To: design team
Subject: Kick-off, water-driven tiger building kit

Our client, a consumer toy brand, wants a construction kit with moving weapons for children of eight and up. The child builds an armoured, sabre-toothed tiger with cannons on its back, and a two-handed controller that works it through three water circuits. The player's hands are the only power. We make it under contract, 30,000 kits a year, for the middle of the market: it must feel solid, but every gram and every mould has to earn its place.

What it must do:
- Each forepaw strikes on its own command, at least 25 mm forward. The cannons rise by at least 20°. The tiger stays standing with both paws out.
- A normal stroke takes no more than 10 N from the player.
- Every control takes a child's full squeeze of 50 N.
- One child will hold a paw or the cannons while another squeezes. Nothing may burst or be damaged.
- Head, jaw and hind legs hold the pose they are given.
- Whatever holds water can be opened for cleaning.

Limits:
- Tiger and controller together stand on a shelf 500 mm deep and 180 mm wide, under 200 mm of headroom with the cannons up.
- At least 500 pieces, and at most 500 g dry.
- EN 71 toy safety.

It must join the client's existing system: 8 mm pitch; 4.9 mm pin holes with counterbores 6.2 mm wide and 0.8 mm deep; 4.7 mm pins; cross axles 4.7 mm across with 1.8 mm arms; studs 4.8 mm wide and 1.7 mm high; plates 3.2 mm and bricks 9.6 mm high.

We are a plastics moulder. We have no welding or bonding line, and hand work in the factory must stay at simple push fits. The child does the rest without tools.

---

**What the hands and the water must do**

Three circuits need three masters and three slaves. Two hands can push two levers without letting go, so the third circuit needs a finger. A third lever on the base would make the player release a handle, so I put a trigger on the right one. The left handle strikes with the left paw, the trigger with the right paw, and the right handle lifts the cannons.

There are two load cases. In a free stroke the hand overcomes seal drag and a few tens of grams of toy. In a blocked stroke somebody holds the paw, and the squeeze loads water, hose and axles until the master reaches its stop.

**One cylinder, six times**

A master larger than its slave would still have water to push when the slave reaches its stop. All six cylinders therefore share one 12 mm bore and one 12.4 mm stroke. Each circuit is filled with the master right out and the slave home, so both reach their stops together. A stroke moves 113 mm² × 12.3 mm = 1.4 ml.

The largest diameter is 15.8 mm, which fits within two pitches. The eyes are 48.6 mm apart when shut and 61 mm when open. Diagonals of the 8 mm lattice come to 48.7 and 60.9 mm, so the shoulder slaves and the handles' masters both sit on standard holes. The back slave spans seven pitches and has a longer rod.

Barrel and cap are clear polycarbonate, so the child can see trapped air. At 6.4 bar, twice the blocked pressure, the bore's wall carries 0.64 × 6.08 / 1.42 = 2.7 MPa where the seal stands furthest out. The flat floor, taken as a clamped disc 1.5 mm thick, carries 0.75 × 0.64 × (6 / 1.5)² = 7.7 MPa, well below the material's yield.

Without bonding, the cap snaps into two windows in the barrel. The rod, its eye and both guide lands are one ABS moulding, so no closed cap can slide over either end. The cap has a keyhole that passes over flats on the rod, and the slot also drains the dry side. A two-piece rod would avoid the keyhole but add a mould and a joint in the line of thrust. The seal is a two-lipped EPDM plunger buttoned on the rod's knob. One lip holds pressure and the other holds suction on the way back, which can reach about 11 N.

**Striking without falling over**

If the whole foreleg struck, two strikes at once would leave the tiger on its hind toes. So only the upper arm and paw move. The lower leg is a strut fixed to the torso, standing on a roller. From estimated group masses, the centre of gravity lies about 60 mm behind the rollers and as far ahead of the hind toes.

The shoulder slave lies under the belly and pushes a crank with a lever of 25 mm, falling to 24 mm at full stroke. It turns the arm 28°, which carries the paw's tip, 90 mm from the shoulder, 32 mm forward and 30 mm up. A whole 35 g foreleg hung at the wrist would need 0.035 × 9.81 × 0.062 = 0.02 N m. At its rated 1.3 bar, more than a free stroke needs, the slave gives 15 N × 24 mm = 0.36 N m.

Crank and arm are keyed on one stainless steel axle. Its middle pitch is round, 4.72 mm, where it turns in the torso's beam.

**Lifting the cannons on the push stroke**

The back slave lies along the spine with its rod 16 mm above the crank shaft. A cannon arm fixed to that shaft would dip as the rod pushes, and lifting would depend on suction. Placing the rod below the shaft would reverse this, but the keel panel fills the centre plane there.

Instead, two 12-tooth pinions drive two 20-tooth wheels on the arm's own shaft. At module 1 their centres are 16 mm apart, exactly two pitches. The gears reverse the motion and turn 49° of crank into 29° of lift. The lever shortens to 11.4 mm at the top, leaving 15 × 11.4 × 20/12 = 285 N mm. Even 60 g at the muzzles, 68 mm out, needs only 40 N mm. The pinions are acetal and the wheels PA6, because unlike plastics run together with less wear.

**Handles that take a squeeze**

Each handle swings 21.5° inward and pushes its master through a clevis 32 mm above the pivot. With the palm at 66 mm, 50 N becomes 50 × 66 / 32.6 = 101 N on the rod. The master sits behind the handle's main beams, so a boss on the upright's foot carries the rear pivot back past the line of thrust. The two pivot pins then straddle the load.

The trigger works its master directly. Pinned to the handle's face, it would pull pins along their axes, and I estimate that a pin lets go at about 17 N. Two plates with closed yokes go round the handle instead. Slots in the plates guide the rod, and the finger sits in a bow that works both ways.

**Pins, beams and 17.6 million mouldings**

The kit has 586 pieces, all but four from 92 moulds, or 17.6 million pieces a year, so nearly everything is injection moulded. The seals are compression moulded. The hose and the four steel axles are bought; the axles are metal injection moulded, which forms the shoulder axle's round middle and its cross ends in one piece. The 500 g limit allows 0.85 g a piece. Thick beams are therefore pocketed to a 2.4 mm web between holes, and the armour is a 1.3 mm skin.

Beams are ABS, but for the handles' main ones, which are glass-filled PA6. All are drafted 0.6° both ways from mid-thickness, so a two-plate mould makes them. Blocks with crossed holes need side slides. A drafted cross hole would grip an axle only at its waist, so two of its faces are left undrafted at 4.64 mm and hold the 4.7 mm axle by 0.06 mm.

Pins are acetal, for spring and low wear. Ribs 5.05 mm across make the ribbed pins 0.15 mm tight in the hole. These serve as the posing joints. A 40 g head centred 30 mm from the neck needs 12 N mm, and I estimate at least 24 N mm from each of its two pins. The fangs are TPE because their tips taper to 1.2 mm.

**Hoses**

Each circuit is one soft PVC hose, 3 × 4.5 mm, pushed 6.7 mm over a barbed spigot at each end. There is no relief valve. With a paw held, I estimate that the hose swells by the whole 1.4 ml at 3.2 bar. The cannons' hose is about a quarter shorter, so it must swell more for its length, and its blocked pressure is still to be measured. The rod's collar then meets the cap and takes the rest of the squeeze. The price is springy control and a high blocked force.

**Building, filling and service**

The factory slips the cap over the rod, buttons on the greased seal and pushes on the barrel. The child builds the torso from the keel outward, then the deck with the back slave, cannons, head, legs and controller. The cylinders are pumped free of air under water and built in full. The longest hose holds about 1.8 ml, more than one stroke, so hoses are run full before they are pushed on. Drawing the belly axle and a rod's axle drops a shoulder slave out below.

**Check against the brief**

Three things below still have to be worked out, and the model that follows doesn't have them: the stress and hole fits at the top of the handles, a counterbore and the right width on one clevis hole, and full-depth counterbores in the vented panels and the brick. They hold up its release.

- Paw strike: 32 mm by geometry. Cannon lift: 29° by geometry and an estimated 25° after play. Both are above target on paper; what hose swell and trapped air take from them is to be tested.
- Standing with both paws out: to be tested; the estimated balance is good.
- Stroke force: to be tested; estimated at 2 to 3 N on a handle and 4 N on the trigger.
- 50 N squeeze: missed on paper at the top of a handle, 88 mm up. In ABS, I estimate that the rim of the hole under the clevis would already be at yield with the palm at 66 mm. The uprights and the 11-hole beams pinned to them are therefore moulded in glass-filled PA6, about twice as strong as ABS, which adds some 5 g. Changed alone, the stiffer uprights would draw load from the beams. The moment at the top is (88 − 32) / (66 − 32) = 1.65 times as great, which takes 1.65 / 2 = 82% of the new strength, and the weld line beside a hole can cost more than the rest. The stress there and the fit of the holes in this material still have to be worked out. The trigger is to be tested.
- Held paw or cannons: to be tested. The barrels pass at 6.4 bar; the hoses and their grip on the barbs are to be tested. A held paw puts 36 N × 25 mm = 0.9 N m into the shoulder axle, or 44 MPa of shear in its round part, where acetal yields near 40 MPa. In acetal, the cross arms beside it and the cannon arm's shaft would also be above yield, and the crank shaft so near it that the pressure in the cannons' shorter hose might take it over. The two shoulder axles, the crank shaft and the cannon arm's shaft are therefore 17-4 PH stainless steel, about 14 g more in all, which yields in shear near 370 MPa. Even one bar of the cross, 4.7 × 1.8 mm, would carry the 0.9 N m alone at 900 / (0.26 × 4.7 × 1.8²) = 227 MPa. The cannon arm's shaft takes 36 N × 16 mm × 20/12 = 0.96 N m, shared between its two wheels. The cross holes, the gears and the axle through the cannons are to be tested at the blocked load; a softer hose is the remedy to try if these give, though it takes more from strike and lift.
- Poses: to be tested.
- Opening for cleaning: provided by the snap cap; release effort to be tested.
- Shelf: met, about 410 mm deep, 154 mm wide and 175 mm high with the cannons up.
- Pieces: met, 586. Mass: estimated at 449 g, of which the steel axles and the glass-filled handles add 19 g, to be weighed.
- System fit: met by the nominal sizes, except in one clevis hole and in the depth of the counterbores in the vented panels and the brick. Those are 3.85 − 3.1 = 0.75 mm and about 0.74 mm deep, not 0.8 mm, so the faces round them must come out to 3.9 mm from the hole's middle. Counterbores of 5.7 mm in the fairings and vented panels would clear our pins' 5.5 mm collars, but perhaps not the client's, so they are 6.2 mm wide too; the 7.6 mm bosses keep (7.6 − 6.2) / 2 = 0.7 mm of wall. The uprights and the nine-hole cross beam are 7.8 mm wide, because at the other blocks' 7.6 mm the counterbores in their sides would be 0.7 mm deep, not 0.8 mm. The clevis holes have no counterbores. Two of them carry only the rod's axle, which has no collar, and stay plain; room for a counterbore on the third has to be worked out, and so has its width, which is 5.0 mm and opens to 5.2 mm where the system has 4.9 mm. Grip is to be tested on moulded pieces.
- Factory work: met, with push fits only. Greasing each seal by hand would be a step too many, so the seals come to the line already greased, coated by the batch in a tumbler.
- Building without tools: every joint is a push fit; a pin needs an estimated 23 N, to be tested with children.
- EN 71: to be tested, above all the small ABS tooth tips.
- Mid-market price: not costed. The 92 moulds, and the supplier's two tools for the steel axles, need other kits to share them. Which of them does the client already own, and which other kits would use the rest?

design.py (build123d, millimetres) builds the pieces and their assembly, and ends with product, the parts list, where each made piece names the folder of its shop programs. Part 1 of 3:

FILE: design.py
"""Hydraulic tiger: a pin-and-beam building kit with three water circuits and a two-handed controller."""

import math
from collections import namedtuple
from contextlib import contextmanager
from functools import cache

from build123d import *


# The pin-and-beam system
PITCH = 8
BEAM_W, THICK, THIN = 7.4, 7.8, 3.8
BLOCK_W = 7.6
DRAFT = 0.6
LEAN = math.tan(math.radians(DRAFT))
HOLE_D, SINK_D, SINK_DEEP = 4.9, 6.2, 0.8  # the system's pin hole and counterbore
POCKET_W, POCKET_RIM_R, POCKET_WEB = 5.2, 3.8, 2.4
AXLE_D, AXLE_ARM, AXLE_SHORT, AXLE_LEAD = 4.7, 1.8, 0.3, 0.4  # the system's cross axle
CROSS_D, CROSS_ARM, CROSS_GRIP = 4.8, 1.9, 4.64  # two undrafted faces of the cross hole grip the crowns of the axle's tips by 0.06, and its flanks carry the torque
RELIEF_W, RELIEF_TO, RELIEF_L = 1, 4, 4.2  # the slits that let a cross hole spring: in a beam, and along a bush or socket
PIN_D, PIN_BORE = 4.7, 3.1  # the system's pin
RIB_D, RIB_W, RIB_FROM, RIB_TO, RIB_LEAD = 5.05, 0.8, 3, 5.4, 0.7  # a friction rib on each prong, beside the slit
COLLAR_D, COLLAR_T = 5.5, 1.5
LIP_D, LIP_W, LIP_FROM, LIP_AT, TIP_D, PIN_END = 5.6, 4.6, 7, 7.3, 4.8, 7.9  # each prong's lip is a round lobe, with a shallow nose to go in and a steep back to hold
SLIT_W, SLIT_ROOT_W, SLIT_L = 1.2, 2.6, 4.8
SOCKET_D, SOCKET_TO = 7.2, 11.9
BUSH_WAIST, BUSH_FLANGE, BUSH_NOTCH_D, BUSH_NOTCH_DEEP = 6.9, 1.1, 2, 0.7
BEND = math.degrees(math.atan2(4, 3))  # bent beams turn by the angle of a 3-4-5 triangle
ELBOW_LEG, ELBOW_R, ELBOW_SLOT = 14, 8.5, 2.2
PANEL_WEB, SCALLOP_WEB = 1.4, 3.6
JOINER_L, JOINER_RIBS, JOINER_BAND = 15.8, 8, 0.8

# The system's studded pieces
STUD_D, STUD_H = 4.8, 1.7
CUP_GRIP, CUP_DEEP, STUD_LEAD = 4.77, 2, 0.2  # the hollow underside grips a stud by 0.03 between its walls and pins
PLATE_H, BRICK_H, BRICK_HOLE_Z = 3.2, 9.6, 5.6
BRICK_STUDS, MIDDLE_STUD = 5, slice(1, 2)

# Panels
SKIN, CREST = 1.3, 3.85
WING_KNEE, WING_W, WING_DROP, WING_BLEND = 3, 12, 1.7, 10
GROOVE_W, GROOVE_DEEP = 0.9, 0.3
NOTCH_Y, LUG_D, BLOCK_EDGE = 2, 7.6, 0.8
Fairing = namedtuple("Fairing", "length holes notch edge grooves")  # edge: its corners and their radii
LONG_FAIRING = Fairing(39, (20, 28), 16, ((0, -11.4, 1), (34, -7.5, 8), (39, -3.5, 3), (39, NOTCH_Y, 3)), ((7, 25, -4.4), (7, 19, -7.2)))
SHORT_FAIRING = Fairing(24, (12,), 8, ((0, -11, 1), (14, -10.6, 8), (24, -2.6, 2), (24, NOTCH_Y, 2)), ((1.5, 14, -4.4), (1.5, 10, -7.2)))
Vented = namedtuple("Vented", "length holes")
LONG_VENTED, SHORT_VENTED = Vented(52, (12, 20, 28, 36)), Vented(40, (12, 20))
VENT_KNEE, VENT_W, VENT_SLOPE, VENT_NOSE, VENT_NOSE_SLOPE = 5, 19, 24, 11, 10
VENT_SOCKET_L, VENT_SOCKET_DEEP = 9, 8.2
VENT_SLOT_W, VENT_SLOT_L, VENT_STEP, VENT_FROM_TIP, VENT_FIRST, VENT_SLANT = 1.3, 8, (3.2, 1.3), 17, 7.6, 66
ARCH_PINS, ARCH_EARS, ARCH_EAR_Y = 16, 24, 16
ARCH_KNEE, ARCH_FRONT_SLOPE, ARCH_SLOPE, ARCH_TOP = (-1, 2), 66, 27, 11.9
ARCH_R, ARCH_CROWN, ARCH_RIM, ARCH_END_WALL, ARCH_HEM = 26, 10.5, 3.2, 1.9, -3.8
ARCH_EDGE = ((17, -3.9), (20, 3), (28, 10), (28, 20))
SCOOP_W, SCOOP_L = 7, 5

# Trim
WHEEL_D, WHEEL_RIM, WHEEL_HUB_D, WHEEL_SPOKE_T, WHEEL_SPOKE_W, WHEEL_DISH = 24, 3, 7.2, 1.6, 3.2, 2
WHEEL_PAD_R, WHEEL_PAD_BACK, WHEEL_RIBS_AT = 6.8, 3.9, (2.2, 4.9)
TOOTH_SECTIONS = ((2, 7.0, 6.8), (9, 6.8, 5.6), (16, 4.8, 3.6), (21, 1.8, 1.6))  # along, wide, high
TOOTH_GROOVES, TOOTH_SINK_D = ((7, 16, 0.8), (7, 13, -0.8)), 5.6
BALL_D, BALL_T, BALL_NECK_D, BALL_NECK = 7.2, 3.8, 3.6, 12.5
FANG_STEM_D, FANG_STEM_L, FANG_BEND_R = 3.2, 6, 22
FANG_SECTIONS = ((0, 5.6), (14, 5.0), (28, 3.8), (37, 2.4), (43, 1.2))  # degrees round the bend, diameter
ROLLER_D, ROLLER_GROOVE = 11, 1.0
MODULE, PRESSURE_ANGLE, BACKLASH = 1, 20, 0.2
GEAR_WEB, GEAR_RIM, GEAR_BEVEL = 2.4, 1.4, 2
CROWN_FACE, CROWN_HOLE_D, CROWN_HOLES_R = 4.6, 2.3, 4.6
HIP_WINDOW_D, HIP_WINDOWS_R = 6.4, 10.8

# Water cylinder, measured along it from the barrel's eye, with the rod home
BARREL_D, BARREL_FROM, BARREL_TO, BARREL_WALL = 15, 5, 40, 1.5
BORE_D, BORE_DRAFT = 12, 0.3
MOUTH_D, MOUTH_FROM = 15.8, 33.5
MOUTH_BORE, LEAD_L = 13.2, 1.8  # a cone of 15 degrees closes the seal's lips on their way in
SPIGOT_AT, SPIGOT_ROOT_D, SPIGOT_ROOT_TO = 7.6, 5, 8.8
SPIGOT_D, SPIGOT_BORE, SPIGOT_TOP, BARB_D, BARB_NOSE_D, BARB_L = 3.6, 1.3, 15.5, 4.6, 3, 3.5  # for hose of 3 mm bore
CAP_T, CAP_PLUG, CAP_PLAY, PLUG_WALL = 2, 4.2, 0.1, 1.2
CATCH_W, CATCH_H, CATCH_FROM, CATCH_TO, WINDOWS_APART = 6, 0.45, 36.2, 38, 11.5  # two catches on the cap snap into windows in the barrel
ROD_D, ROD_PLAY, ROD_FLATS, ROD_COLLAR_D, ROD_COLLAR_T = 4.4, 0.3, 3.2, 7, 1.5
ROD_LEAD_D, ROD_LEAD_L = 3, 2.6  # a cone behind the flats lifts the rod out of the keyhole and into its guide
SHUT, LONG_SHUT, STROKE = 48.6, 56, 12.4  # eye to eye for either rod, and the travel between its two stops
LAND_D, LAND_AT, LAND_L, LAND_FLAT = 11.85, 16.2, 1.6, 0.15
KNOB_D, KNOB_NECK_D, KNOB_FROM, KNOB_TO = 5.6, 4, 8.4, 11  # the seal is buttoned on this knob
SEAL_D, SEAL_NOSE, SEAL_WAIST_AT = 8, 6.8, 12.2
SEAL_LIP = ((0.3, 5.4), (2.9, 6.5), (3.4, 6.5), (3.5, 5.85), (1.3, 4.95))  # from the waist, and radius: 0.8 thick and bent in 0.4 to 0.5 by the bore
BARREL_FLOOR, CAP_FACE, PLUG_END = BARREL_FROM + BARREL_WALL, BARREL_TO + CAP_T, BARREL_TO - CAP_PLUG
HOSE_D = 4.5

BASE = (Align.CENTER, Align.CENTER, Align.MIN)


# ---------------------------------------------------------------- features that the pieces share
@cache
def cross(across, arm):
    with BuildSketch() as section:
        Rectangle(across, arm)
        Rectangle(arm, across)
    return section.sketch


@cache
def pin_hole(thick=THICK, hole_d=HOLE_D):
    """The room of a pin hole along Z, with a counterbore at each end."""
    floor, r = thick / 2 - SINK_DEEP, hole_d / 2
    half = [(r + floor * LEAN, floor), (SINK_D / 2, floor), (SINK_D / 2 + 3 * LEAN, thick / 2 + 0.1), (0, thick / 2 + 0.1)]
    with BuildPart() as room:
        with BuildSketch(Plane.XZ):
            Polygon(*[(x, -z) for x, z in half[::-1]], (r, 0), *half, align=None)
        revolve(axis=Axis.Z)
    return room.part


@cache
def side_hole():
    """The room of a pin hole that one core forms from +Z; behind its far end is room for the pin's lip."""
    floor, r, lip = THICK / 2 - SINK_DEEP, HOLE_D / 2, LIP_D / 2 + 0.05
    with BuildPart() as room:
        with BuildSketch(Plane.XZ):
            Polygon((0, -PITCH / 2), (lip, -PITCH / 2), (lip, -floor), (r, -floor), (r + 2 * floor * LEAN, floor), (SINK_D / 2, floor), (SINK_D / 2 + LEAN, PITCH / 2), (0, PITCH / 2), align=None)
        revolve(axis=Axis.Z)
    return room.part


@cache
def cross_socket(deep=PITCH):
    """The room of a cross hole that opens toward +Z from its floor at z = 0."""
    flare = 2 * deep * LEAN
    with BuildPart() as from_mouth:
        for turn in (0, 90):
            with BuildSketch():
                Rectangle(CROSS_D + flare, CROSS_ARM + flare, rotation=turn)
            extrude(amount=deep, taper=DRAFT)
        Box(PITCH, CROSS_GRIP, deep, align=BASE, mode=Mode.INTERSECT)
    with BuildPart() as room:
        with Locations((0, 0, deep)):
            add(from_mouth.part, rotation=(180, 0, 0))
    return room.part


@cache
def cross_hole():
    half = cross_socket(PITCH / 2)
    with BuildPart() as room:
        add(half)
        mirror(about=Plane.XY)
    return room.part


@cache
def cross_bar(length):
    """A length of cross axle along Z from z = 0, with a lead-in at both ends."""
    section, r = cross(2 * AXLE_D, AXLE_ARM), AXLE_D / 2
    with BuildPart() as bar:
        with BuildSketch(Plane.XZ):
            Polygon((0, 0), (r - AXLE_LEAD, 0), (r, AXLE_LEAD), (r, length - AXLE_LEAD), (r - AXLE_LEAD, length), (0, length), align=None)
        revolve(axis=Axis.Z)
        extrude(section, amount=length, mode=Mode.INTERSECT)
    return bar.part


@cache
def eye(across=BEAM_W):
    """The round end of a beam, drafted both ways from z = 0."""
    with BuildPart() as boss:
        with BuildSketch():
            Circle(across / 2)
        extrude(amount=THICK / 2, both=True, taper=DRAFT)
    return boss.part


def handed(piece, right):
    return mirror(piece, about=Plane.XZ) if right else piece


def across_x(x, way=1):
    """The plane square to X at x that faces that way."""
    return Plane((x, 0, 0), x_dir=(0, 1, 0), z_dir=(way, 0, 0))


def across_y(x):
    """The plane through the X axis at x that faces +Y."""
    return Plane((x, 0, 0), x_dir=(1, 0, 0), z_dir=(0, 1, 0))


# ---------------------------------------------------------------- beams
Beam = namedtuple("Beam", "corners keyed thick")  # keyed: which holes, counted along it, are cross holes


def straight(holes, keyed=(), thick=THICK):
    return Beam(((0, 0), ((holes - 1) * PITCH, 0)), keyed, thick)


def angled(first, second, keyed=(), turn=90, thick=THICK):
    """Two arms from the origin: the first along X, the second on the +Y side."""
    tip = Vector((second - 1) * PITCH, 0).rotate(Axis.Z, 180 - turn)
    return Beam((((first - 1) * PITCH, 0), (0, 0), (tip.X, tip.Y)), keyed, thick)


def closed(long, wide):
    x, y = (long - 1) * PITCH, (wide - 1) * PITCH
    return Beam(((0, 0), (x, 0), (x, y), (0, y), (0, 0)), (), THICK)


def arms(beam):
    """Each arm's start, direction and number of pitches."""
    ends = [Vector(c) for c in beam.corners]
    return [(a, (b - a).normalized(), round((b - a).length / PITCH)) for a, b in zip(ends, ends[1:])]


def beam_places(beam):
    """Each hole's place, turned along its arm, and whether it is a cross hole."""
    places = []
    for start, way, count in arms(beam):
        spots = [start + way * PITCH * i for i in range(count + 1)]
        places += [Plane(p, x_dir=way, z_dir=(0, 0, 1)) for p in spots if all((p - q.origin).length > 1 for q in places)]
    return [(p, i in beam.keyed or i - len(places) in beam.keyed) for i, p in enumerate(places)]


@cache
def pockets():
    """The recesses between two neighbouring holes, on both faces of a thick beam."""
    with BuildPart() as room:
        with BuildSketch(Plane.XY.offset(-THICK / 2)):
            Rectangle(PITCH / 2, POCKET_W)
            with GridLocations(PITCH, 0, 2, 1):
                Circle(POCKET_RIM_R, mode=Mode.SUBTRACT)
        extrude(amount=(THICK - POCKET_WEB) / 2, taper=DRAFT)
        mirror(about=Plane.XY)
    return room.part


@cache
def relief():
    """The slit that runs along X from a beam's cross hole."""
    with BuildPart() as room:
        with BuildSketch():
            SlotOverall(2 * RELIEF_TO, RELIEF_W)
            Rectangle(PITCH, PITCH, align=(Align.MAX, Align.CENTER), mode=Mode.SUBTRACT)
        extrude(amount=PITCH / 2, both=True, taper=-DRAFT)
    return room.part


def beam_of(beam, scalloped=False):
    round_hole, keyed_hole, recess, slit, places = pin_hole(beam.thick), cross_hole(), pockets(), relief(), beam_places(beam)
    with BuildPart() as piece:
        if beam.corners[0] == beam.corners[-1]:  # a panel: a closed frame round a web
            long, wide = beam.corners[2]
            with BuildSketch(Plane((long / 2, wide / 2, 0))):
                RectangleRounded(long + BEAM_W, wide + BEAM_W, BEAM_W / 2)
            extrude(amount=beam.thick / 2, both=True, taper=DRAFT)
            for way in (1, -1):
                with BuildSketch(Plane((long / 2, wide / 2, way * PANEL_WEB / 2), x_dir=(1, 0, 0), z_dir=(0, 0, way))):
                    RectangleRounded(long - BEAM_W, wide - BEAM_W, 1)
                extrude(amount=beam.thick / 2, taper=-DRAFT, mode=Mode.SUBTRACT)
        elif scalloped:  # a row of bosses on a narrow web
            with BuildSketch():
                Rectangle(beam.corners[1][0], SCALLOP_WEB, align=(Align.MIN, Align.CENTER))
            extrude(amount=beam.thick / 2, both=True, taper=DRAFT)
            with BuildSketch(*[p for p, _ in places]):
                Circle(BEAM_W / 2)
            extrude(amount=beam.thick / 2, both=True, taper=DRAFT)
        else:
            for start, way, count in arms(beam):
                with BuildSketch(Plane(start + way * count * PITCH / 2, x_dir=way, z_dir=(0, 0, 1))):
                    SlotCenterToCenter(count * PITCH, BEAM_W)
                extrude(amount=beam.thick / 2, both=True, taper=DRAFT)
        for hole, wanted in ((round_hole, False), (keyed_hole, True)):
            if spots := [p for p, keyed in places if keyed == wanted]:
                with Locations(*spots):
                    add(hole, mode=Mode.SUBTRACT)
        for place in [p for p, keyed in places if keyed and not scalloped]:
            with Locations(place if place.origin != Vector(beam.corners[-1]) else place.rotated((0, 0, 180))):
                add(slit, mode=Mode.SUBTRACT)
        if beam.thick == THICK:
            with Locations(*[Plane(start + way * PITCH * (i + 0.5), x_dir=way, z_dir=(0, 0, 1)) for start, way, count in arms(beam) for i in range(count)]):
                add(recess, mode=Mode.SUBTRACT)
    return piece.part


ENDS = (0, -1)
BEAMS = {
    **{f"Beam {n}": straight(n) for n in (2, 3, 4, 5, 7, 9, 11, 15)},
    "Key beam 7": straight(7, ENDS),
    "Thin beam 3": straight(3, ENDS, THIN),
    "Thin beam 4": straight(4, ENDS, THIN),
    "Thin L beam": angled(5, 3, (0, 1, -1), thick=THIN),
    "Thin C beam": Beam(((2 * PITCH, 0), (0, 0), (0, 3 * PITCH), (2 * PITCH, 3 * PITCH)), (1, -2), THIN),
    "L beam 2x3": angled(3, 2, (0,)),
    "L beam 2x4": angled(4, 2, (0,)),
    "L beam 3x5": angled(5, 3),
    "L beam 3x7": angled(7, 3, ENDS),
    "L beam 4x6": angled(6, 4),
    "Bent beam 4x4": angled(4, 4, ENDS, BEND),
    "Bent beam 4x6": angled(6, 4, ENDS, BEND),
    "C beam": Beam(((PITCH, -PITCH), (0, -PITCH), (0, PITCH), (PITCH, PITCH)), (2,), THICK),
    "Panel 3x11": closed(11, 3),
    "Panel 5x7": closed(7, 5),
}


def make_beam_2():
    return beam_of(BEAMS["Beam 2"])


def make_beam_3():
    return beam_of(BEAMS["Beam 3"])


def make_beam_4():
    return beam_of(BEAMS["Beam 4"])


def make_beam_5():
    return beam_of(BEAMS["Beam 5"])


def make_beam_7():
    return beam_of(BEAMS["Beam 7"])


def make_beam_9():
    return beam_of(BEAMS["Beam 9"])


def make_beam_11():
    return beam_of(BEAMS["Beam 11"])


def make_beam_15():
    return beam_of(BEAMS["Beam 15"])


def make_key_beam_7():
    return beam_of(BEAMS["Key beam 7"])


def make_thin_beam_3():
    return beam_of(BEAMS["Thin beam 3"], scalloped=True)


def make_thin_beam_4():
    return beam_of(BEAMS["Thin beam 4"], scalloped=True)


def make_thin_l_beam():
    return beam_of(BEAMS["Thin L beam"])


def make_thin_c_beam():
    return beam_of(BEAMS["Thin C beam"])


def make_l_beam_2x3():
    return beam_of(BEAMS["L beam 2x3"])


def make_l_beam_2x4():
    return beam_of(BEAMS["L beam 2x4"])


def make_l_beam_3x5():
    return beam_of(BEAMS["L beam 3x5"])


def make_l_beam_3x7():
    return beam_of(BEAMS["L beam 3x7"])


def make_l_beam_4x6():
    return beam_of(BEAMS["L beam 4x6"])


def make_bent_beam_4x4():
    return beam_of(BEAMS["Bent beam 4x4"])


def make_bent_beam_4x6():
    return beam_of(BEAMS["Bent beam 4x6"])


def make_c_beam():
    return beam_of(BEAMS["C beam"])


def make_panel_3x11():
    return beam_of(BEAMS["Panel 3x11"])


def make_panel_5x7():
    return beam_of(BEAMS["Panel 5x7"])


def make_beam_1():
    boss, hole = eye(), pin_hole()
    with BuildPart() as piece:
        add(boss)
        add(hole, mode=Mode.SUBTRACT)
    return piece.part


# ---------------------------------------------------------------- blocks with crossed holes
# One letter a pitch along X: p is a pin hole and x a cross hole along Z; o is a pin hole and a a cross hole along Y.
BLOCKS = {"Cross block 2": "ap", "Cross block 3": "app", "Key block": "ax", "Twin block": "apa", "Double block": "aap", "Cross beam 9": "po" * 4 + "p"}


def block_of(cells):
    length = (len(cells) - 1) * PITCH
    wide = THICK if "o" in cells else BLOCK_W  # a pin hole along Y needs the full depth of its counterbores
    round_hole, keyed_hole = pin_hole(), cross_hole()
    ends = ((0, cells[0]), (length, cells[-1]))
    with BuildPart() as piece:
        with BuildSketch():
            with Locations((length / 2, 0)):
                SlotCenterToCenter(length, wide)
            for x, cell in ends:
                if cell in "ao":
                    with Locations((x, 0)):
                        Rectangle(PITCH, wide)
        extrude(amount=PITCH / 2, both=True, taper=DRAFT)
        with BuildSketch(Plane.XZ):
            with Locations((length / 2, 0)):
                SlotCenterToCenter(length, THICK)
            for x, cell in ends:
                if cell in "px":
                    with Locations((x, 0)):
                        Rectangle(PITCH, THICK)
        extrude(amount=PITCH, both=True, mode=Mode.INTERSECT)
        for i, cell in enumerate(cells):
            with Locations(Pos(i * PITCH, 0) if cell in "px" else across_y(i * PITCH)):
                add(round_hole if cell in "po" else keyed_hole, mode=Mode.SUBTRACT)
    return piece.part


def make_cross_block_2():
    return block_of(BLOCKS["Cross block 2"])


def make_cross_block_3():
    return block_of(BLOCKS["Cross block 3"])


def make_key_block():
    return block_of(BLOCKS["Key block"])


def make_twin_block():
    return block_of(BLOCKS["Twin block"])


def make_double_block():
    return block_of(BLOCKS["Double block"])


def make_cross_beam_9():
    return block_of(BLOCKS["Cross beam 9"])


UPRIGHT_CELLS, CLEVIS_AT = "op" * 6, 4 * PITCH
UPRIGHT_CROWN = 4.4
UPRIGHT_TOP = (len(UPRIGHT_CELLS) - 1) * PITCH + UPRIGHT_CROWN
CLEVIS_BRIDGE, CLEVIS_GAP = 4.2, 8.4
HEEL_END = PITCH + THICK / 2  # a boss at the foot carries the pivot back past the master's line of thrust
CLEVIS_UNDERSIDE = Plane.XY.offset(THICK / 2 - 0.5).rotated((2, 0, 0))


def upright_of(right=False):
    """A handle's backbone. On its +Z face a clevis holds both ends of the master's rod pin"""
    bar, hole, side, back = block_of(UPRIGHT_CELLS), pin_hole(PITCH + THICK), BLOCK_W / 2, PITCH + CLEVIS_GAP / 2
    low, throat, top, foot = CLEVIS_AT - PITCH / 2, CLEVIS_AT + CLEVIS_GAP / 2, CLEVIS_AT + PITCH + side, THICK / 2 - SINK_DEEP
    with BuildPart() as clevis:
        with BuildSketch(Plane.XY.offset(foot)):
            Polygon((low, -side + 0.1), (top, -side + 0.1), (top, side), (throat + CLEVIS_BRIDGE, side), (throat + CLEVIS_BRIDGE, back + THIN), (low, back + THIN),
                    (low, back), (throat, back), (throat, side), (low, side), align=None)
        extrude(amount=PITCH + side - foot, taper=DRAFT)
        with BuildSketch(CLEVIS_UNDERSIDE):
            with Locations((0, side - 0.2)):
                Rectangle(2 * CLEVIS_AT, 3 * PITCH, align=(Align.MIN, Align.MIN))
        extrude(amount=-PITCH, mode=Mode.SUBTRACT)
    with BuildPart() as piece:
        add(bar)
        add(clevis.part)
        with BuildSketch(across_y(0)):
            Circle(BEAM_W / 2)
        extrude(amount=HEEL_END)
        with Locations(across_y(0).offset(PITCH / 2)):
            add(hole, mode=Mode.SUBTRACT)
        with BuildSketch(across_x(UPRIGHT_TOP)):  # a sunk boss crowns it
            Circle(BEAM_W / 2)
        extrude(amount=SINK_D / 2 - UPRIGHT_CROWN)
        with BuildSketch(across_x(UPRIGHT_TOP)):
            Circle(SINK_D / 2)
        extrude(amount=-SINK_DEEP / 2, mode=Mode.SUBTRACT)
        with BuildSketch(Plane((CLEVIS_AT + PITCH, 0, foot - 1))):
            Circle(HOLE_D / 2 + 0.05)
        extrude(amount=2 * PITCH, taper=-DRAFT, mode=Mode.SUBTRACT)
        for way in (1, -1):
            with BuildSketch(Plane((CLEVIS_AT, PITCH + way * PITCH / 2, PITCH), x_dir=(1, 0, 0), z_dir=(0, way, 0))):
                Circle(HOLE_D / 2)
            extrude(amount=2 * PITCH, taper=-DRAFT, mode=Mode.SUBTRACT)
    return handed(piece.part, right)


def make_upright_left():
    return upright_of()


def make_upright_right():
    return upright_of(right=True)


YOKE_AT, YOKE_PLAY, YOKE_SIDE, YOKE_END = (2 * PITCH, -1.5 * PITCH), 0.3, 1.8, 2.5
PLATE_KEYS = ((0, 0), (PITCH, 0))
PLATE_HOLES = [(0, -i * PITCH) for i in range(1, 6)] + [(PITCH, -i * PITCH) for i in (1, 2)]


def make_trigger_plate():
    """The barrel's eye is at the origin. A closed yoke round the handle takes the trigger's thrust, and a slot along -Y guides it."""
    round_hole, keyed_hole = pin_hole(THIN), cross_hole()
    wide, long = THICK + YOKE_PLAY, PITCH + THICK + YOKE_PLAY
    with BuildPart() as piece:
        with BuildSketch():
            with Locations((0, -(SHUT + STROKE) / 2)):
                SlotCenterToCenter(SHUT + STROKE, BEAM_W, rotation=90)
        extrude(amount=THIN / 2, both=True, taper=DRAFT)
        for at, size in (((PITCH / 2, -PITCH), (PITCH + BEAM_W, 2 * PITCH + BEAM_W, BEAM_W / 2)), (YOKE_AT, (wide + 2 * YOKE_SIDE, long + 2 * YOKE_END, YOKE_SIDE))):
            with BuildSketch():
                with Locations(at):
                    RectangleRounded(*size)
            extrude(amount=THIN / 2, both=True, taper=DRAFT)
        with BuildSketch():
            with Locations(YOKE_AT):
                RectangleRounded(wide, long, YOKE_PLAY)
            with Locations((0, -SHUT - STROKE / 2)):
                SlotCenterToCenter(STROKE + YOKE_PLAY, HOLE_D, rotation=90)
        extrude(amount=THIN / 2, both=True, taper=-DRAFT, mode=Mode.SUBTRACT)
        with Locations(*PLATE_HOLES):
            add(round_hole, mode=Mode.SUBTRACT)
        with Locations(*PLATE_KEYS):
            add(keyed_hole, mode=Mode.SUBTRACT)
    return piece.part


# ---------------------------------------------------------------- connectors
def connector_of(keyed, through=False):
    """An eye along Z with an axle socket along X: a slit one on one side, or a plain one on each."""
    boss, hole, socket = eye(), cross_hole() if keyed else pin_hole(), cross_socket()
    with BuildPart() as piece:
        add(boss)
        for way in (1, -1) if through else (1,):
            with BuildSketch(across_x(0, way)):
                Circle(SOCKET_D / 2)
            extrude(amount=SOCKET_TO)
            with Locations(across_x(way * (SOCKET_TO - PITCH), way)):
                add(socket, rotation=(0, 0, 90), mode=Mode.SUBTRACT)
        if not through:
            with BuildSketch():
                with Locations((SOCKET_TO - PITCH / 2 - 0.5, 0)):
                    SlotOverall(RELIEF_L, RELIEF_W)
            extrude(amount=PITCH, both=True, mode=Mode.SUBTRACT)
        add(hole, mode=Mode.SUBTRACT)
    return piece.part


def make_pin_connector():
    return connector_of(False)


def make_key_connector():
    return connector_of(True)


def make_through_connector():
    return connector_of(True, through=True)


def joiner_of(flutes=0):
    socket = cross_socket()
    with BuildPart() as piece:
        with BuildSketch():
            Circle(BEAM_W / 2)
        extrude(amount=JOINER_L / 2, both=True, taper=DRAFT)
        for half in (Plane.XY, -Plane.XY):
            with Locations(half):
                add(socket, mode=Mode.SUBTRACT)
            if flutes:
                with BuildSketch(half.offset(JOINER_BAND / 2)):
                    with PolarLocations(BEAM_W / 2 + 0.2, flutes, 180 / flutes):
                        Circle(0.7)
                extrude(amount=JOINER_L / 2, taper=-DRAFT, mode=Mode.SUBTRACT)
    return piece.part


def make_joiner():
    return joiner_of()


def make_ribbed_joiner():
    return joiner_of(JOINER_RIBS)


def make_fang_sleeve():
    socket = cross_socket()
    with BuildPart() as piece:
        with BuildSketch():
            RegularPolygon(BEAM_W / 2, 12, rotation=15)
        extrude(amount=JOINER_L / 2, both=True, taper=DRAFT)
        add(socket, mode=Mode.SUBTRACT)
        with BuildSketch():
            Circle(FANG_STEM_D / 2 - 0.1)
        extrude(amount=-PITCH, taper=-DRAFT, mode=Mode.SUBTRACT)
    return piece.part


def make_elbow():
    """Its legs lie along X and Y; the bend is cored from the face that looks toward the body."""
    socket = cross_socket()
    mouths = across_x(ELBOW_LEG), Plane((0, ELBOW_LEG, 0), x_dir=(1, 0, 0), z_dir=(0, 1, 0))
    with BuildPart() as piece:
        with BuildLine():
            FilletPolyline((ELBOW_LEG, 0), (0, 0), (0, ELBOW_LEG), radius=ELBOW_R)
        with BuildSketch(mouths[0]):
            Circle(BEAM_W / 2)
        sweep()
        with Locations(*[m.offset(-PITCH) for m in mouths]):
            add(socket, mode=Mode.SUBTRACT)
        with BuildSketch(Plane.XY.offset(ELBOW_SLOT / 2)):
            with BuildLine(mode=Mode.PRIVATE) as bend:
                CenterArc((ELBOW_R, ELBOW_R), ELBOW_R, 205, 40)
            SlotArc(bend.line.edge(), ELBOW_SLOT)
        extrude(amount=-PITCH, taper=-2, mode=Mode.SUBTRACT)
    return piece.part


def make_bush():
    """A slit runs through its waist along X, and the flange at +Z is notched."""
    hole, r, half = cross_hole(), BEAM_W / 2, THICK / 2
    with BuildPart() as piece:
        with BuildSketch(Plane.XZ):
            side = [(BUSH_WAIST / 2, half - BUSH_FLANGE - 0.3), (r, half - BUSH_FLANGE), (r, half), (0, half)]
            Polygon(*[(x, -z) for x, z in side[::-1]], *side, align=None)
        revolve(axis=Axis.Z)
        add(hole, mode=Mode.SUBTRACT)
        with BuildSketch(Plane.YZ):
            SlotOverall(RELIEF_L, RELIEF_W, rotation=90)
        extrude(amount=PITCH, both=True, mode=Mode.SUBTRACT)
        with BuildSketch(Plane.XY.offset(half)):
            with PolarLocations(r, 4, 45):
                Circle(BUSH_NOTCH_D / 2)
        extrude(amount=-BUSH_NOTCH_DEEP, mode=Mode.SUBTRACT)
    return piece.part


def make_half_bush():
    hole = cross_hole()
    with BuildPart() as piece:
        with BuildSketch():
            Circle(BEAM_W / 2)
        extrude(amount=THIN / 2, both=True, taper=DRAFT)
        add(hole, mode=Mode.SUBTRACT)
    return piece.part


# ---------------------------------------------------------------- pins and axles
@cache
def pin_end(ribbed, extra=0):
    """Half a collar and one slit, lipped end, from z = 0 along Z; extra lengthens it by so many holes."""
    more, core, r = extra * PITCH, PIN_BORE / 2, PIN_D / 2
    tip, root = PIN_END + more, PIN_END + more - SLIT_L + SLIT_ROOT_W / 2
    with BuildPart() as ribs:
        with BuildSketch(Plane.YZ):
            with Locations(*[(0, i * PITCH) for i in range(extra + 1)]):
                Polygon((r - 0.2, RIB_FROM), (RIB_D / 2, RIB_FROM + RIB_LEAD), (RIB_D / 2, RIB_TO - RIB_LEAD), (r - 0.2, RIB_TO), align=None)
        extrude(amount=RIB_W / 2, both=True)
        mirror(about=Plane.XZ)
    with BuildPart() as lip:
        for z, across in ((LIP_FROM, LIP_W), (LIP_AT, LIP_D), (PIN_END, TIP_D)):
            with BuildSketch(Plane.XY.offset(z + more)):
                with Locations((0, (across - LIP_W) / 2)):
                    Circle(LIP_W / 2)
        loft(ruled=True)
    with BuildPart() as end:
        with BuildSketch(Plane.XZ):
            Polygon((0, 0), (COLLAR_D / 2, 0), (COLLAR_D / 2, COLLAR_T / 2), (r, COLLAR_T / 2), (r, tip), (0, tip), align=None)
        revolve(axis=Axis.Z)
        for turn in (0, 180):
            add(lip.part, rotation=(0, 0, turn))
        Cone(core - tip * LEAN, core, tip, align=BASE, mode=Mode.SUBTRACT)
        with BuildSketch(Plane.YZ):
            with Locations((0, root)):
                Circle(SLIT_ROOT_W / 2)
            side = [(SLIT_ROOT_W / 2, root), (SLIT_W / 2, LIP_FROM + more - 0.2), (SLIT_W / 2, tip + 1)]
            Polygon(*side, *[(-y, z) for y, z in side[::-1]], align=None)
            if extra and ribbed:  # a slot lets the middle ribs spring
                with Locations((0, (RIB_FROM + RIB_TO) / 2)):
                    SlotOverall(SLIT_L, SLIT_W, rotation=90)
        extrude(amount=PITCH, both=True, mode=Mode.SUBTRACT)
        if ribbed:
            add(ribs.part)
    return end.part


def pin_of(ribbed, extra=0):
    """The collar stands one hole from the -Z end."""
    long, short = pin_end(ribbed, extra), pin_end(ribbed)
    with BuildPart() as piece:
        with Locations((0, 0, -extra * PITCH / 2)):
            add(long)
            add(short, rotation=(180, 0, 0))
    return piece.part


def axle_pin_of(ribbed, extra=0):
    """A pin toward +Z and a cross axle toward -Z."""
    end, shank = pin_end(ribbed), (1 + extra) * PITCH - AXLE_SHORT / 2
    bar, collar = cross_bar(shank), extra * PITCH / 2
    with BuildPart() as piece:
        with Locations((0, 0, collar)):
            add(end)
            Cylinder(PIN_D / 2, COLLAR_T / 2, align=BASE)
        with Locations((0, 0, collar - shank)):
            add(bar)
    return piece.part


def make_friction_pin():
    return pin_of(ribbed=True)


def make_long_pin():
    return pin_of(ribbed=True, extra=1)


def make_smooth_pin():
    return pin_of(ribbed=False)


def make_long_smooth_pin():
    return pin_of(ribbed=False, extra=1)


def make_half_pin():
    """A pin toward +Z and a hollow stud toward -Z."""
    end = pin_end(ribbed=True)
    with BuildPart() as piece:
        add(end)
        with BuildSketch():
            Circle(STUD_D / 2)
            Circle(PIN_BORE / 2 - PIN_END * LEAN, mode=Mode.SUBTRACT)
        extrude(amount=-STUD_H)
    return piece.part


def make_axle_pin():
    return axle_pin_of(ribbed=True)


def make_long_axle_pin():
    return axle_pin_of(ribbed=True, extra=1)


def make_smooth_axle_pin():
    return axle_pin_of(ribbed=False)


AXLES = (2, 3, 4, 5, 7, 9)
JOURNAL_AXLE, JOURNAL_D = 5, 4.72


def axle_of(pitches):
    length = pitches * PITCH - AXLE_SHORT
    bar = cross_bar(length)
    with BuildPart() as piece:
        with Locations((0, 0, -length / 2)):
            add(bar)
    return piece.part


def make_axle_2():
    return axle_of(2)


def make_axle_3():
    return axle_of(3)


def make_axle_4():
    return axle_of(4)


def make_axle_5():
    return axle_of(5)


def make_axle_7():
    return axle_of(7)


def make_axle_9():
    return axle_of(9)


def make_journal_axle():
    """Its middle pitch is round, where it runs in a beam and carries the torque from one cross hole to the next."""
    bar = axle_of(JOURNAL_AXLE)
    with BuildPart() as piece:
        add(bar)
        Cylinder(JOURNAL_D / 2, THICK)
    return piece.part


def make_ball_pin():
    """Two pitches of axle about the origin, then a neck and a flattened ball toward +Z."""
    bar = cross_bar(2 * PITCH)
    with BuildPart() as piece:
        with Locations((0, 0, -PITCH + AXLE_SHORT / 2)):
            add(bar)
        with Locations((0, 0, PITCH)):
            Cylinder(BALL_NECK_D / 2, BALL_NECK, align=BASE)
        with BuildSketch(Plane.YZ):
            with Locations((0, PITCH + BALL_NECK)):
                Ellipse(BALL_D / 2, BALL_T / 2)
            split(bisect_by=Plane.YZ)
        revolve(axis=Axis.Z)
    return piece.part


# ---------------------------------------------------------------- fairings and panels
# Each lies along X from its socket, with its face toward +Z and its straight edge toward +Y; the right-hand one is its mirror image.
def wing_section(sink=0, span=WING_W, floor=0):
    """All that lies under a fairing's face, or under a surface so far below it."""
    r, drop = CREST - sink, WING_DROP * (span - WING_KNEE) / (WING_W - WING_KNEE)
    with BuildSketch(Plane.YZ) as section:
        with BuildLine():
            RadiusArc((0, r), (r, 0), r)
            Polyline((r, 0), (r, floor - 1), (-span, floor - 1), (-span, r - drop), (-WING_KNEE, r), (0, r))
        make_face()
        fillet([v for v in section.vertices() if math.isclose(v.X, -WING_KNEE)], WING_BLEND - sink)
    return section.sketch


def lug(length):
    """A round-bottomed boss under a flat skin, from its mouth at the origin along -Y; its sides and back are drafted."""
    with BuildPart() as boss:
        with BuildSketch(Plane.XY.offset(CREST - SKIN / 2)):
            Rectangle(LUG_D, 2 * length)
        extrude(amount=-PITCH, taper=DRAFT)
        with BuildSketch(Plane.XZ):
            Circle(LUG_D / 2)
            Rectangle(PITCH, PITCH, align=(Align.CENTER, Align.MIN))
        extrude(amount=2 * length, mode=Mode.INTERSECT)
    return boss.part


def fairing_of(form, right=False):
    outer, inner, hole, socket = wing_section(), wing_section(SKIN, WING_W + 1, -1), side_hole(), cross_socket()
    pin_lug, slope = lug(NOTCH_Y + THICK / 2 - SINK_DEEP), math.degrees(math.atan2(WING_DROP, WING_W - WING_KNEE))
    wing = Plane((0, -WING_KNEE, CREST)).rotated((slope, 0, 0))
    with BuildPart() as piece:
        extrude(outer, amount=form.length, dir=(1, 0, 0))
        extrude(inner, amount=form.length, dir=(1, 0, 0), mode=Mode.SUBTRACT)
        with BuildSketch() as outline:
            Polygon((0, PITCH / 2), *[(x, y) for x, y, _ in form.edge], (form.notch, NOTCH_Y), (form.notch, PITCH / 2), align=None)
            for x, y, radius in form.edge:
                fillet(outline.vertices().sort_by_distance((x, y, 0))[0], radius)
        extrude(amount=PITCH, mode=Mode.INTERSECT)
        with BuildSketch(Plane.YZ) as block:  # the socket's block
            Polygon((CREST, 0), (0, CREST - SKIN / 2), (-CREST, CREST - SKIN / 2), (-CREST + 2 * CREST * LEAN, -CREST), (CREST - CREST * LEAN, -CREST), align=None)
            fillet(block.vertices().group_by(Axis.Y)[0], BLOCK_EDGE)
            Circle(CREST - 0.1)
        extrude(amount=PITCH)
        with Locations(*[(x, NOTCH_Y, 0) for x in form.holes]):
            add(pin_lug)
        with BuildSketch(*[across_y(x) for x in form.holes]):
            Circle(LUG_D / 2)
        extrude(amount=THICK / 2)
        for first, second in zip(form.holes, form.holes[1:]):  # a web joins two lugs
            with BuildSketch(across_y((first + second) / 2)):
                Rectangle(PITCH / 2, LUG_D - 2 * SKIN)
            extrude(amount=THICK / 2 - 0.1)
        with Locations(*[across_y(x) for x in form.holes]):
            add(hole, mode=Mode.SUBTRACT)
        with Locations(across_x(PITCH, -1)):
            add(socket, mode=Mode.SUBTRACT)
        with BuildSketch(wing):
            for start, end, y in form.grooves:
                with Locations(((start + end) / 2, y + WING_KNEE)):
                    SlotOverall(end - start, GROOVE_W)
        extrude(amount=-GROOVE_DEEP, taper=15, mode=Mode.SUBTRACT)
    return handed(piece.part, right)


def make_long_fairing_left():
    return fairing_of(LONG_FAIRING)


def make_long_fairing_right():
    return fairing_of(LONG_FAIRING, right=True)


def make_short_fairing_left():
    return fairing_of(SHORT_FAIRING)


def make_short_fairing_right():
    return fairing_of(SHORT_FAIRING, right=True)


def roof(facets, sink=0):
    """All that lies under a set of facets, or under a surface so far below them."""
    with BuildPart() as solid:
        Box(240, 240, 240)
        for facet in facets:
            split(bisect_by=facet.offset(-sink), keep=Keep.BOTTOM)
    return solid.part


def vented_facets(form):
    return (Plane.XY.offset(CREST), Plane((0, -VENT_KNEE, CREST)).rotated((VENT_SLOPE, 0, 0)),
            Plane((form.length - VENT_NOSE, 0, CREST)).rotated((VENT_NOSE_SLOPE, VENT_NOSE_SLOPE, 0)))


def vented_of(form, right=False):
    outer, inner, hole, socket = roof(vented_facets(form)), roof(vented_facets(form), SKIN), side_hole(), cross_socket(VENT_SOCKET_DEEP)
    socket_lug, pin_lug, tip = lug(VENT_SOCKET_L), lug(CREST + THICK / 2 - SINK_DEEP), form.length
    with BuildPart() as piece:
        add(outer)
        add(inner, mode=Mode.SUBTRACT)
        with BuildSketch():
            Polygon((0, CREST), (0, -10), (7, -VENT_W), (15, -VENT_W), (tip - 10, -14.5), (tip - 6, -5), (tip, 2), (tip, CREST), align=None)
        extrude(amount=2 * PITCH, both=True, mode=Mode.INTERSECT)
        with BuildSketch():
            for i in range(3):
                with Locations((tip - VENT_FROM_TIP - i * VENT_STEP[0], -VENT_FIRST - i * VENT_STEP[1])):
                    Rectangle(VENT_SLOT_W, VENT_SLOT_L, rotation=VENT_SLANT)
        extrude(amount=PITCH, both=True, mode=Mode.SUBTRACT)
        add(socket_lug, rotation=(0, 0, 90))
        with Locations(*[(x, CREST, 0) for x in form.holes]):
            add(pin_lug)
        with Locations(*[across_y(x) for x in form.holes]):
            add(hole, mode=Mode.SUBTRACT)
        with Locations(across_x(VENT_SOCKET_DEEP, -1)):
            add(socket, rotation=(0, 0, 90), mode=Mode.SUBTRACT)
    return handed(piece.part, right)


def make_long_vent_panel_left():
    return vented_of(LONG_VENTED)


def make_long_vent_panel_right():
    return vented_of(LONG_VENTED, right=True)


def make_short_vent_panel_left():
    return vented_of(SHORT_VENTED)


def make_short_vent_panel_right():
    return vented_of(SHORT_VENTED, right=True)


ARCH_FACETS = (Plane.XY.offset(ARCH_TOP), *[Plane((0, *ARCH_KNEE)).rotated((slope, 0, 0)) for slope in (ARCH_SLOPE, ARCH_FRONT_SLOPE)])
ARCH_HOLES = [(s * x, y, z) for s in (1, -1) for x, y, z in ((ARCH_PINS, 0, 0), (ARCH_EARS, ARCH_EAR_Y, PITCH))]


def make_arch_panel():
    """A sloping shell whose skirt comes down to the beam, with a rim round the arch and along its ends, two sunk pin holes in front and two ears behind."""
    outer, inner, rim, boss, hole = roof(ARCH_FACETS), roof(ARCH_FACETS, SKIN), roof(ARCH_FACETS, ARCH_RIM), eye(THICK), pin_hole()
    centre, scoops = (0, ARCH_CROWN + ARCH_R), [(s * ARCH_PINS, SCOOP_L / 2) for s in (1, -1)]
    top, deep = Plane.XY.offset(ARCH_TOP + 0.1), ARCH_TOP + PITCH
    with BuildPart() as hollow:
        add(inner)
        with BuildSketch(top):
            with Locations(centre):
                Circle(ARCH_R + SKIN + 0.2)
        extrude(amount=-deep, taper=DRAFT, mode=Mode.SUBTRACT)
        with BuildSketch(top):
            Polygon(*[(x - ARCH_END_WALL, y) for x, y in ARCH_EDGE], *[(ARCH_END_WALL - x, y) for x, y in ARCH_EDGE[::-1]], align=None)
        extrude(amount=-deep, taper=-DRAFT, mode=Mode.INTERSECT)
        add(rim)
        with BuildSketch(Plane.XY.offset(THICK / 2 - SKIN)):
            with Locations(*scoops):
                SlotCenterToCenter(SCOOP_L, SCOOP_W + 2 * SKIN, rotation=90)
        extrude(amount=PITCH, taper=-2, mode=Mode.SUBTRACT)
    with BuildPart() as piece:
        add(outer)
        add(hollow.part, mode=Mode.SUBTRACT)
        with BuildSketch(top):
            Polygon(*ARCH_EDGE, *[(-x, y) for x, y in ARCH_EDGE[::-1]], align=None)
        extrude(amount=-deep, taper=DRAFT, mode=Mode.INTERSECT)
        with BuildSketch(top):
            with Locations(centre):
                Circle(ARCH_R)
        extrude(amount=-deep, taper=-DRAFT, mode=Mode.SUBTRACT)
        split(bisect_by=Plane.XY.offset(ARCH_HEM))
        with BuildSketch(Plane.XY.offset(THICK / 2)):
            with Locations(*scoops):
                SlotCenterToCenter(SCOOP_L, SCOOP_W, rotation=90)
        extrude(amount=PITCH / 2, taper=-10, mode=Mode.SUBTRACT)
        with Locations(*ARCH_HOLES):
            add(boss)
            add(hole, mode=Mode.SUBTRACT)
    return piece.part


# ---------------------------------------------------------------- gears and wheels
def gear_outline(teeth, phase=0):
    """Involute teeth; the first stands on +X, or phase pitches further round."""
    pitch_r = MODULE * teeth / 2
    base_r, root_r, tip_r = pitch_r * math.cos(math.radians(PRESSURE_ANGLE)), pitch_r - 1.25 * MODULE, pitch_r + 0.9 * MODULE
    root_r, start_r = max(root_r, CROSS_D / 2 + 1), max(base_r, root_r + 0.3, CROSS_D / 2 + 1.3)

    def involute(r):
        angle = math.acos(base_r / r)
        return math.tan(angle) - angle

    def flank(r, middle, side):
        angle = middle + side * ((math.pi * MODULE / 2 - BACKLASH / 2) / (2 * pitch_r) + involute(pitch_r) - involute(max(r, start_r)))
        return r * math.cos(angle), r * math.sin(angle)

    a, b = (2 * math.pi * (phase + k) / teeth for k in (0, 1))
    with BuildLine() as tooth:
        for side in (-1, 1):
            Line(flank(root_r, a, side), flank(start_r, a, side))
            ThreePointArc(*[flank(r, a, side) for r in (start_r, (start_r + tip_r) / 2, tip_r)])
        Line(flank(tip_r, a, -1), flank(tip_r, a, 1))
        Line(flank(root_r, a, 1), flank(root_r, b, -1))
    with BuildSketch() as outline:
        add(Face(Wire([edge.rotate(Axis.Z, 360 * i / teeth) for i in range(teeth) for edge in tooth.edges()])))
    return outline.sketch


def gear_of(teeth, thick=THICK, phase=0, windows=False):
    outline, hole = gear_outline(teeth, phase), cross_hole()
    rim_r, hub_r = MODULE * (teeth / 2 - 1.25) - GEAR_RIM, CROSS_D / 2 + 1
    with BuildPart() as piece:
        extrude(outline, amount=thick / 2, both=True)
        if windows:
            with BuildSketch():
                Circle(rim_r)
                Circle(hub_r, mode=Mode.SUBTRACT)
                add(cross(2 * teeth, GEAR_RIM), mode=Mode.SUBTRACT)
            extrude(amount=thick / 2, both=True, taper=-DRAFT, mode=Mode.SUBTRACT)
        add(hole, mode=Mode.SUBTRACT)
    return piece.part


PINION_TEETH, WHEEL_TEETH, CROWN_TEETH, HIP_TEETH = 12, 20, 16, 36
HIP_PINS, HIP_KEYS = ((PITCH, 0), (-PITCH, 0)), ((0, 0), (0, PITCH), (0, -PITCH))


def make_gear_8():
    return gear_of(8)


def make_gear_12():
    return gear_of(PINION_TEETH, THIN)


def make_gear_16():
    """A narrow band of teeth round a domed hub with four holes."""
    outline, hole, root_r = gear_outline(CROWN_TEETH), cross_hole(), MODULE * (CROWN_TEETH / 2 - 1.25)
    with BuildPart() as piece:
        extrude(outline, amount=CROWN_FACE / 2, both=True)
        with BuildSketch(Plane.XZ):
            side = [(root_r - 0.3, CROWN_FACE / 2), (root_r - 0.8, THICK / 2 - 0.8), (BEAM_W / 2, THICK / 2), (0, THICK / 2)]
            Polygon(*[(r, -z) for r, z in side[::-1]], *side, align=None)
        revolve(axis=Axis.Z)
        with BuildSketch():
            with PolarLocations(CROWN_HOLES_R, 4, 45):
                Circle(CROWN_HOLE_D / 2)
        extrude(amount=THICK / 2, both=True, taper=-DRAFT, mode=Mode.SUBTRACT)
        add(hole, mode=Mode.SUBTRACT)
    return piece.part


def make_gear_20():
    return gear_of(WHEEL_TEETH, THIN, 0.5, windows=True)

def make_gear_36():
    """A double-bevel gear: the ends of its teeth are chamfered on both faces."""
    outline, round_hole, keyed_hole, boss = gear_outline(HIP_TEETH), pin_hole(), cross_hole(), eye()
    tip_r, half = MODULE * (HIP_TEETH / 2 + 1), THICK / 2
    rim_r = MODULE * (HIP_TEETH / 2 - 1.25) - GEAR_RIM
    with BuildPart() as middle:
        Cylinder(rim_r + GEAR_RIM / 4, GEAR_WEB)
        with PolarLocations(HIP_WINDOWS_R, 4, 45):
            Hole(HIP_WINDOW_D / 2)
        extrude(cross(2 * rim_r + GEAR_RIM / 2, GEAR_RIM), amount=half - 1, both=True, taper=DRAFT)
        with Locations(*HIP_PINS, *HIP_KEYS):
            add(boss)
        with Locations(*HIP_PINS):
            add(round_hole, mode=Mode.SUBTRACT)
        with Locations(*HIP_KEYS):
            add(keyed_hole, mode=Mode.SUBTRACT)
    with BuildPart() as piece:
        with BuildSketch(Plane.XZ):
            side = [(rim_r, half), (tip_r - GEAR_BEVEL, half), (tip_r, half - GEAR_BEVEL)]
            Polygon((rim_r - 0.2, 0), *side, *[(r, -z) for r, z in side[::-1]], align=None)
        revolve(axis=Axis.Z)
        extrude(outline.moved(Pos(0, 0, -PITCH / 2)), amount=PITCH, dir=(0, 0, 1), mode=Mode.INTERSECT)
        add(middle.part)
    return piece.part


def make_roller():
    hole, r, half = pin_hole(), ROLLER_D / 2, THICK / 2
    with BuildPart() as piece:
        with BuildSketch(Plane.XZ):
            side = [(r - ROLLER_GROOVE, 0.4), (r, 0.6), (r, half - 0.4), (r - 0.4, half), (0, half)]
            Polygon(*[(x, -z) for x, z in side[::-1]], *side, align=None)
        revolve(axis=Axis.Z)
        add(hole, mode=Mode.SUBTRACT)
    return piece.part


def make_handwheel():
    """The rim lies in the XY plane and the front is +Z; the axle enters the hub from behind."""
    socket, r = cross_socket(PITCH / 2), (WHEEL_D - WHEEL_RIM) / 2
    with BuildPart() as piece:
        Torus(r, WHEEL_RIM / 2)
        with BuildSketch():
            Circle(WHEEL_PAD_R)
            split(bisect_by=Plane.YZ)
            with BuildLine():  # the bowed spoke
                ThreePointArc((-2, r), (-WHEEL_PAD_BACK, 0), (-2, -r))
                Polyline((-2, -r), (WHEEL_SPOKE_W - 2, -r), (WHEEL_SPOKE_W - 2, r), (-2, r))
            make_face()
            for angle in (38, -38):
                with Locations(Rot(0, 0, angle)):
                    Rectangle(r, WHEEL_SPOKE_W, align=(Align.MIN, Align.CENTER))
        extrude(amount=WHEEL_SPOKE_T / 2, both=True)
        with BuildSketch():
            Circle(WHEEL_HUB_D / 2)
        extrude(amount=-THICK / 2 - WHEEL_DISH, taper=DRAFT)
        with BuildSketch():
            Circle(WHEEL_HUB_D / 2 - 0.9)
        extrude(amount=WHEEL_DISH, taper=2)
        with Locations((-Plane.XY).offset(WHEEL_DISH)):
            add(socket, mode=Mode.SUBTRACT)
        with BuildSketch(Plane.XY.offset(SKIN - WHEEL_DISH)):
            Circle(FANG_STEM_D / 2)
        extrude(amount=THICK / 2, taper=-DRAFT, mode=Mode.SUBTRACT)
        with BuildSketch(Plane.XY.offset(WHEEL_SPOKE_T / 2)):
            with Locations(WHEEL_RIBS_AT, (WHEEL_RIBS_AT[0], -WHEEL_RIBS_AT[1])):
                with GridLocations(1.2, 0, 3, 1):
                    Rectangle(0.7, 1.6)
        extrude(amount=0.4, taper=10)
    return piece.part


# ---------------------------------------------------------------- trim
def tooth_loft(sections, inset=0):
    back = -THICK / 2 - inset
    with BuildPart() as blade:
        for x, wide, high in sections:
            with BuildSketch(Plane.YZ.offset(x)) as section:
                w, top = wide / 2 - inset, high - THICK / 2 - inset
                Polygon((-w, back), (w, back), (0.85 * w, top), (-0.85 * w, top), align=None)
                fillet(section.vertices().group_by(Axis.Y)[-1], 0.45 * w)
        loft()
    return blade.part


def make_tooth():
    """A hub along Z and a pointed blade along X, hollow from behind."""
    (_, *root), second, third, _ = TOOTH_SECTIONS
    blade, hollow, socket = tooth_loft(TOOTH_SECTIONS), tooth_loft(((4.5, root[0], root[1] - 0.5), second, third), SKIN), cross_socket()
    slope = math.degrees(math.atan2(second[2] - third[2], third[0] - second[0]))
    with BuildPart() as piece:
        with BuildSketch(Plane.XY.offset(-THICK / 2)):
            Circle(BEAM_W / 2)
        extrude(amount=THICK, taper=DRAFT)
        add(blade)
        add(hollow, mode=Mode.SUBTRACT)
        with Locations((0, 0, -THICK / 2)):
            add(socket, mode=Mode.SUBTRACT)
        with BuildSketch(Plane((second[0], 0, second[2] - THICK / 2 - GROOVE_DEEP / 2)).rotated((0, slope, 0))):
            for start, end, y in TOOTH_GROOVES:
                with Locations(((start + end) / 2 - second[0], y)):
                    SlotOverall(end - start, GROOVE_W / 2)
        extrude(amount=1, taper=-20, mode=Mode.SUBTRACT)
        with BuildSketch(Plane.XY.offset(THICK / 2)):
            Circle(TOOTH_SINK_D / 2)
        extrude(amount=-SINK_DEEP / 2, mode=Mode.SUBTRACT)
    return piece.part


def hub_of(hole, arms):
    """An eye along Z with axles round it, the first along X."""
    boss, bar = eye(), cross_bar(SOCKET_TO)
    with BuildPart() as piece:
        add(boss)
        with PolarLocations(0, arms):
            add(bar, rotation=(0, 90, 0))
        add(hole, mode=Mode.SUBTRACT)
    return piece.part


def make_axle_hub():
    return hub_of(pin_hole(), 1)


def make_rotor_hub():
    return hub_of(cross_hole(), 3)


def make_fang():
    """The stem points to +Z; the tip curves away toward +X."""
    with BuildPart() as piece:
        for angle, d in FANG_SECTIONS:
            a = math.radians(angle)
            with BuildSketch(Plane((FANG_BEND_R * (1 - math.cos(a)), 0, -FANG_BEND_R * math.sin(a))).rotated((0, -angle, 0))):
                Circle(d / 2)
        loft()
        Cylinder(FANG_STEM_D / 2, FANG_STEM_L, align=BASE)
    return piece.part


# ---------------------------------------------------------------- studded pieces: the first stud stands over the origin, the rest along X
def stud_places(count):
    return [(i * PITCH, 0) for i in range(count)]


@cache
def underside(count):
    """The hollow under a row of studs, with a pin between each two and a lead-in at its mouth."""
    long, middle = (count - 1) * PITCH + CUP_GRIP, (count - 1) * PITCH / 2
    with BuildPart() as room:
        with BuildSketch():
            with Locations((middle, 0)):
                Rectangle(long, CUP_GRIP)
        extrude(amount=CUP_DEEP)
        with BuildSketch():
            with Locations((middle, 0)):
                Rectangle(long + 2 * STUD_LEAD, CUP_GRIP + 2 * STUD_LEAD)
        extrude(amount=STUD_LEAD, taper=45)
        for x, _ in stud_places(count - 1):
            with BuildSketch(Plane.XY.offset(STUD_LEAD)):
                with Locations((x + PITCH / 2, 0)):
                    Circle((PITCH - CUP_GRIP) / 2)
            extrude(amount=CUP_DEEP, mode=Mode.SUBTRACT)
    return room.part


def studded_of(count, high=PLATE_H, is_round=False, studs=slice(None)):
    hollow = underside(count)
    with BuildPart() as piece:
        with BuildSketch():
            with Locations(((count - 1) * PITCH / 2, 0)):
                Circle(THICK / 2) if is_round else Rectangle((count - 1) * PITCH + THICK, THICK)
        extrude(amount=high, taper=DRAFT)
        with BuildSketch(Plane.XY.offset(high)):
            with Locations(*stud_places(count)[studs]):
                Circle(STUD_D / 2)
        extrude(amount=STUD_H)
        chamfer(piece.edges().group_by(Axis.Z)[-1], STUD_LEAD)
        if is_round:
            with BuildSketch():
                Circle(CUP_GRIP / 2)
            extrude(amount=CUP_DEEP, mode=Mode.SUBTRACT)
            chamfer(piece.edges().group_by(Axis.Z)[0].sort_by(SortBy.LENGTH)[0], STUD_LEAD)
        else:
            add(hollow, mode=Mode.SUBTRACT)
    return piece.part


def make_plate_1():
    return studded_of(1)


def make_plate_2():
    return studded_of(2)


def make_plate_3():
    return studded_of(3)


def make_plate_4():
    return studded_of(4)


def make_brow_plate():
    return studded_of(3, studs=MIDDLE_STUD)


def make_eye_plate():
    return studded_of(1, is_round=True)


def make_brick():
    """Holes run across it under the studs; the last is a cross hole."""
    blank, round_hole, keyed_hole = studded_of(BRICK_STUDS, BRICK_H), pin_hole(), cross_hole()
    with BuildPart() as piece:
        add(blank)
        for i in range(BRICK_STUDS):
            with Locations(Pos(0, 0, BRICK_HOLE_Z) * across_y(i * PITCH).location):
                add(keyed_hole if i == BRICK_STUDS - 1 else round_hole, mode=Mode.SUBTRACT)
    return piece.part


def slope_of(count, high, nose, crown):
    """It falls toward +X from high to nose; crown bows its back."""
    rear, front = -THICK / 2, (count - 1) * PITCH + THICK / 2
    middle, hollow = ((rear + front) / 2, (high + nose) / 2 + crown), underside(count)
    with BuildPart() as piece:
        with BuildSketch():
            with Locations((middle[0], 0)):
                Rectangle(front - rear, THICK)
        extrude(amount=high, taper=DRAFT)
        with BuildSketch(Plane.XZ):
            with BuildLine():
                ThreePointArc((rear, high), middle, (front, nose)) if crown else Line((rear, high), (front, nose))
                Polyline((front, nose), (front, BRICK_H + 1), (rear, BRICK_H + 1), (rear, high))
            make_face()
        extrude(amount=PITCH, both=True, mode=Mode.SUBTRACT)
        add(hollow, mode=Mode.SUBTRACT)
        for x, _ in stud_places(count):  # cored as deep as the back allows
            room = high + (nose - high) * (x + CUP_GRIP / 2 - rear) / (front - rear) - SKIN
            if room > CUP_DEEP + 0.5:
                with BuildSketch(Plane.XY.offset(CUP_DEEP)):
                    with Locations((x, 0)):
                        Circle(CUP_GRIP / 2 - 0.1)
                extrude(amount=room - CUP_DEEP, taper=1, mode=Mode.SUBTRACT)
    return piece.part


def make_slope_1():
    return slope_of(1, 5.4, 2.2, 0)


def make_curved_slope_2():
    return slope_of(2, 4.2, 2.6, 0.5)


def make_curved_slope_3():
    return slope_of(3, BRICK_H, 2.4, 1.7)


# ---------------------------------------------------------------- water cylinder, along X
def bore():
    """The room in the barrel: the bore, its lead-in and the cap's seat."""
    bore_to, lean = PLUG_END - CAP_PLAY - LEAD_L, math.tan(math.radians(BORE_DRAFT))
    with BuildPart() as room:
        with BuildSketch():
            Polygon((BARREL_FLOOR, 0), (BARREL_FLOOR, BORE_D / 2), (bore_to, BORE_D / 2 + (bore_to - BARREL_FLOOR) * lean), (bore_to + LEAD_L, MOUTH_BORE / 2),
                    (BARREL_TO - 0.4, MOUTH_BORE / 2 + CAP_PLUG * LEAN), (BARREL_TO, MOUTH_BORE / 2 + 0.3), (BARREL_TO, 0), align=None)
        revolve(axis=Axis.X)
    return room.part
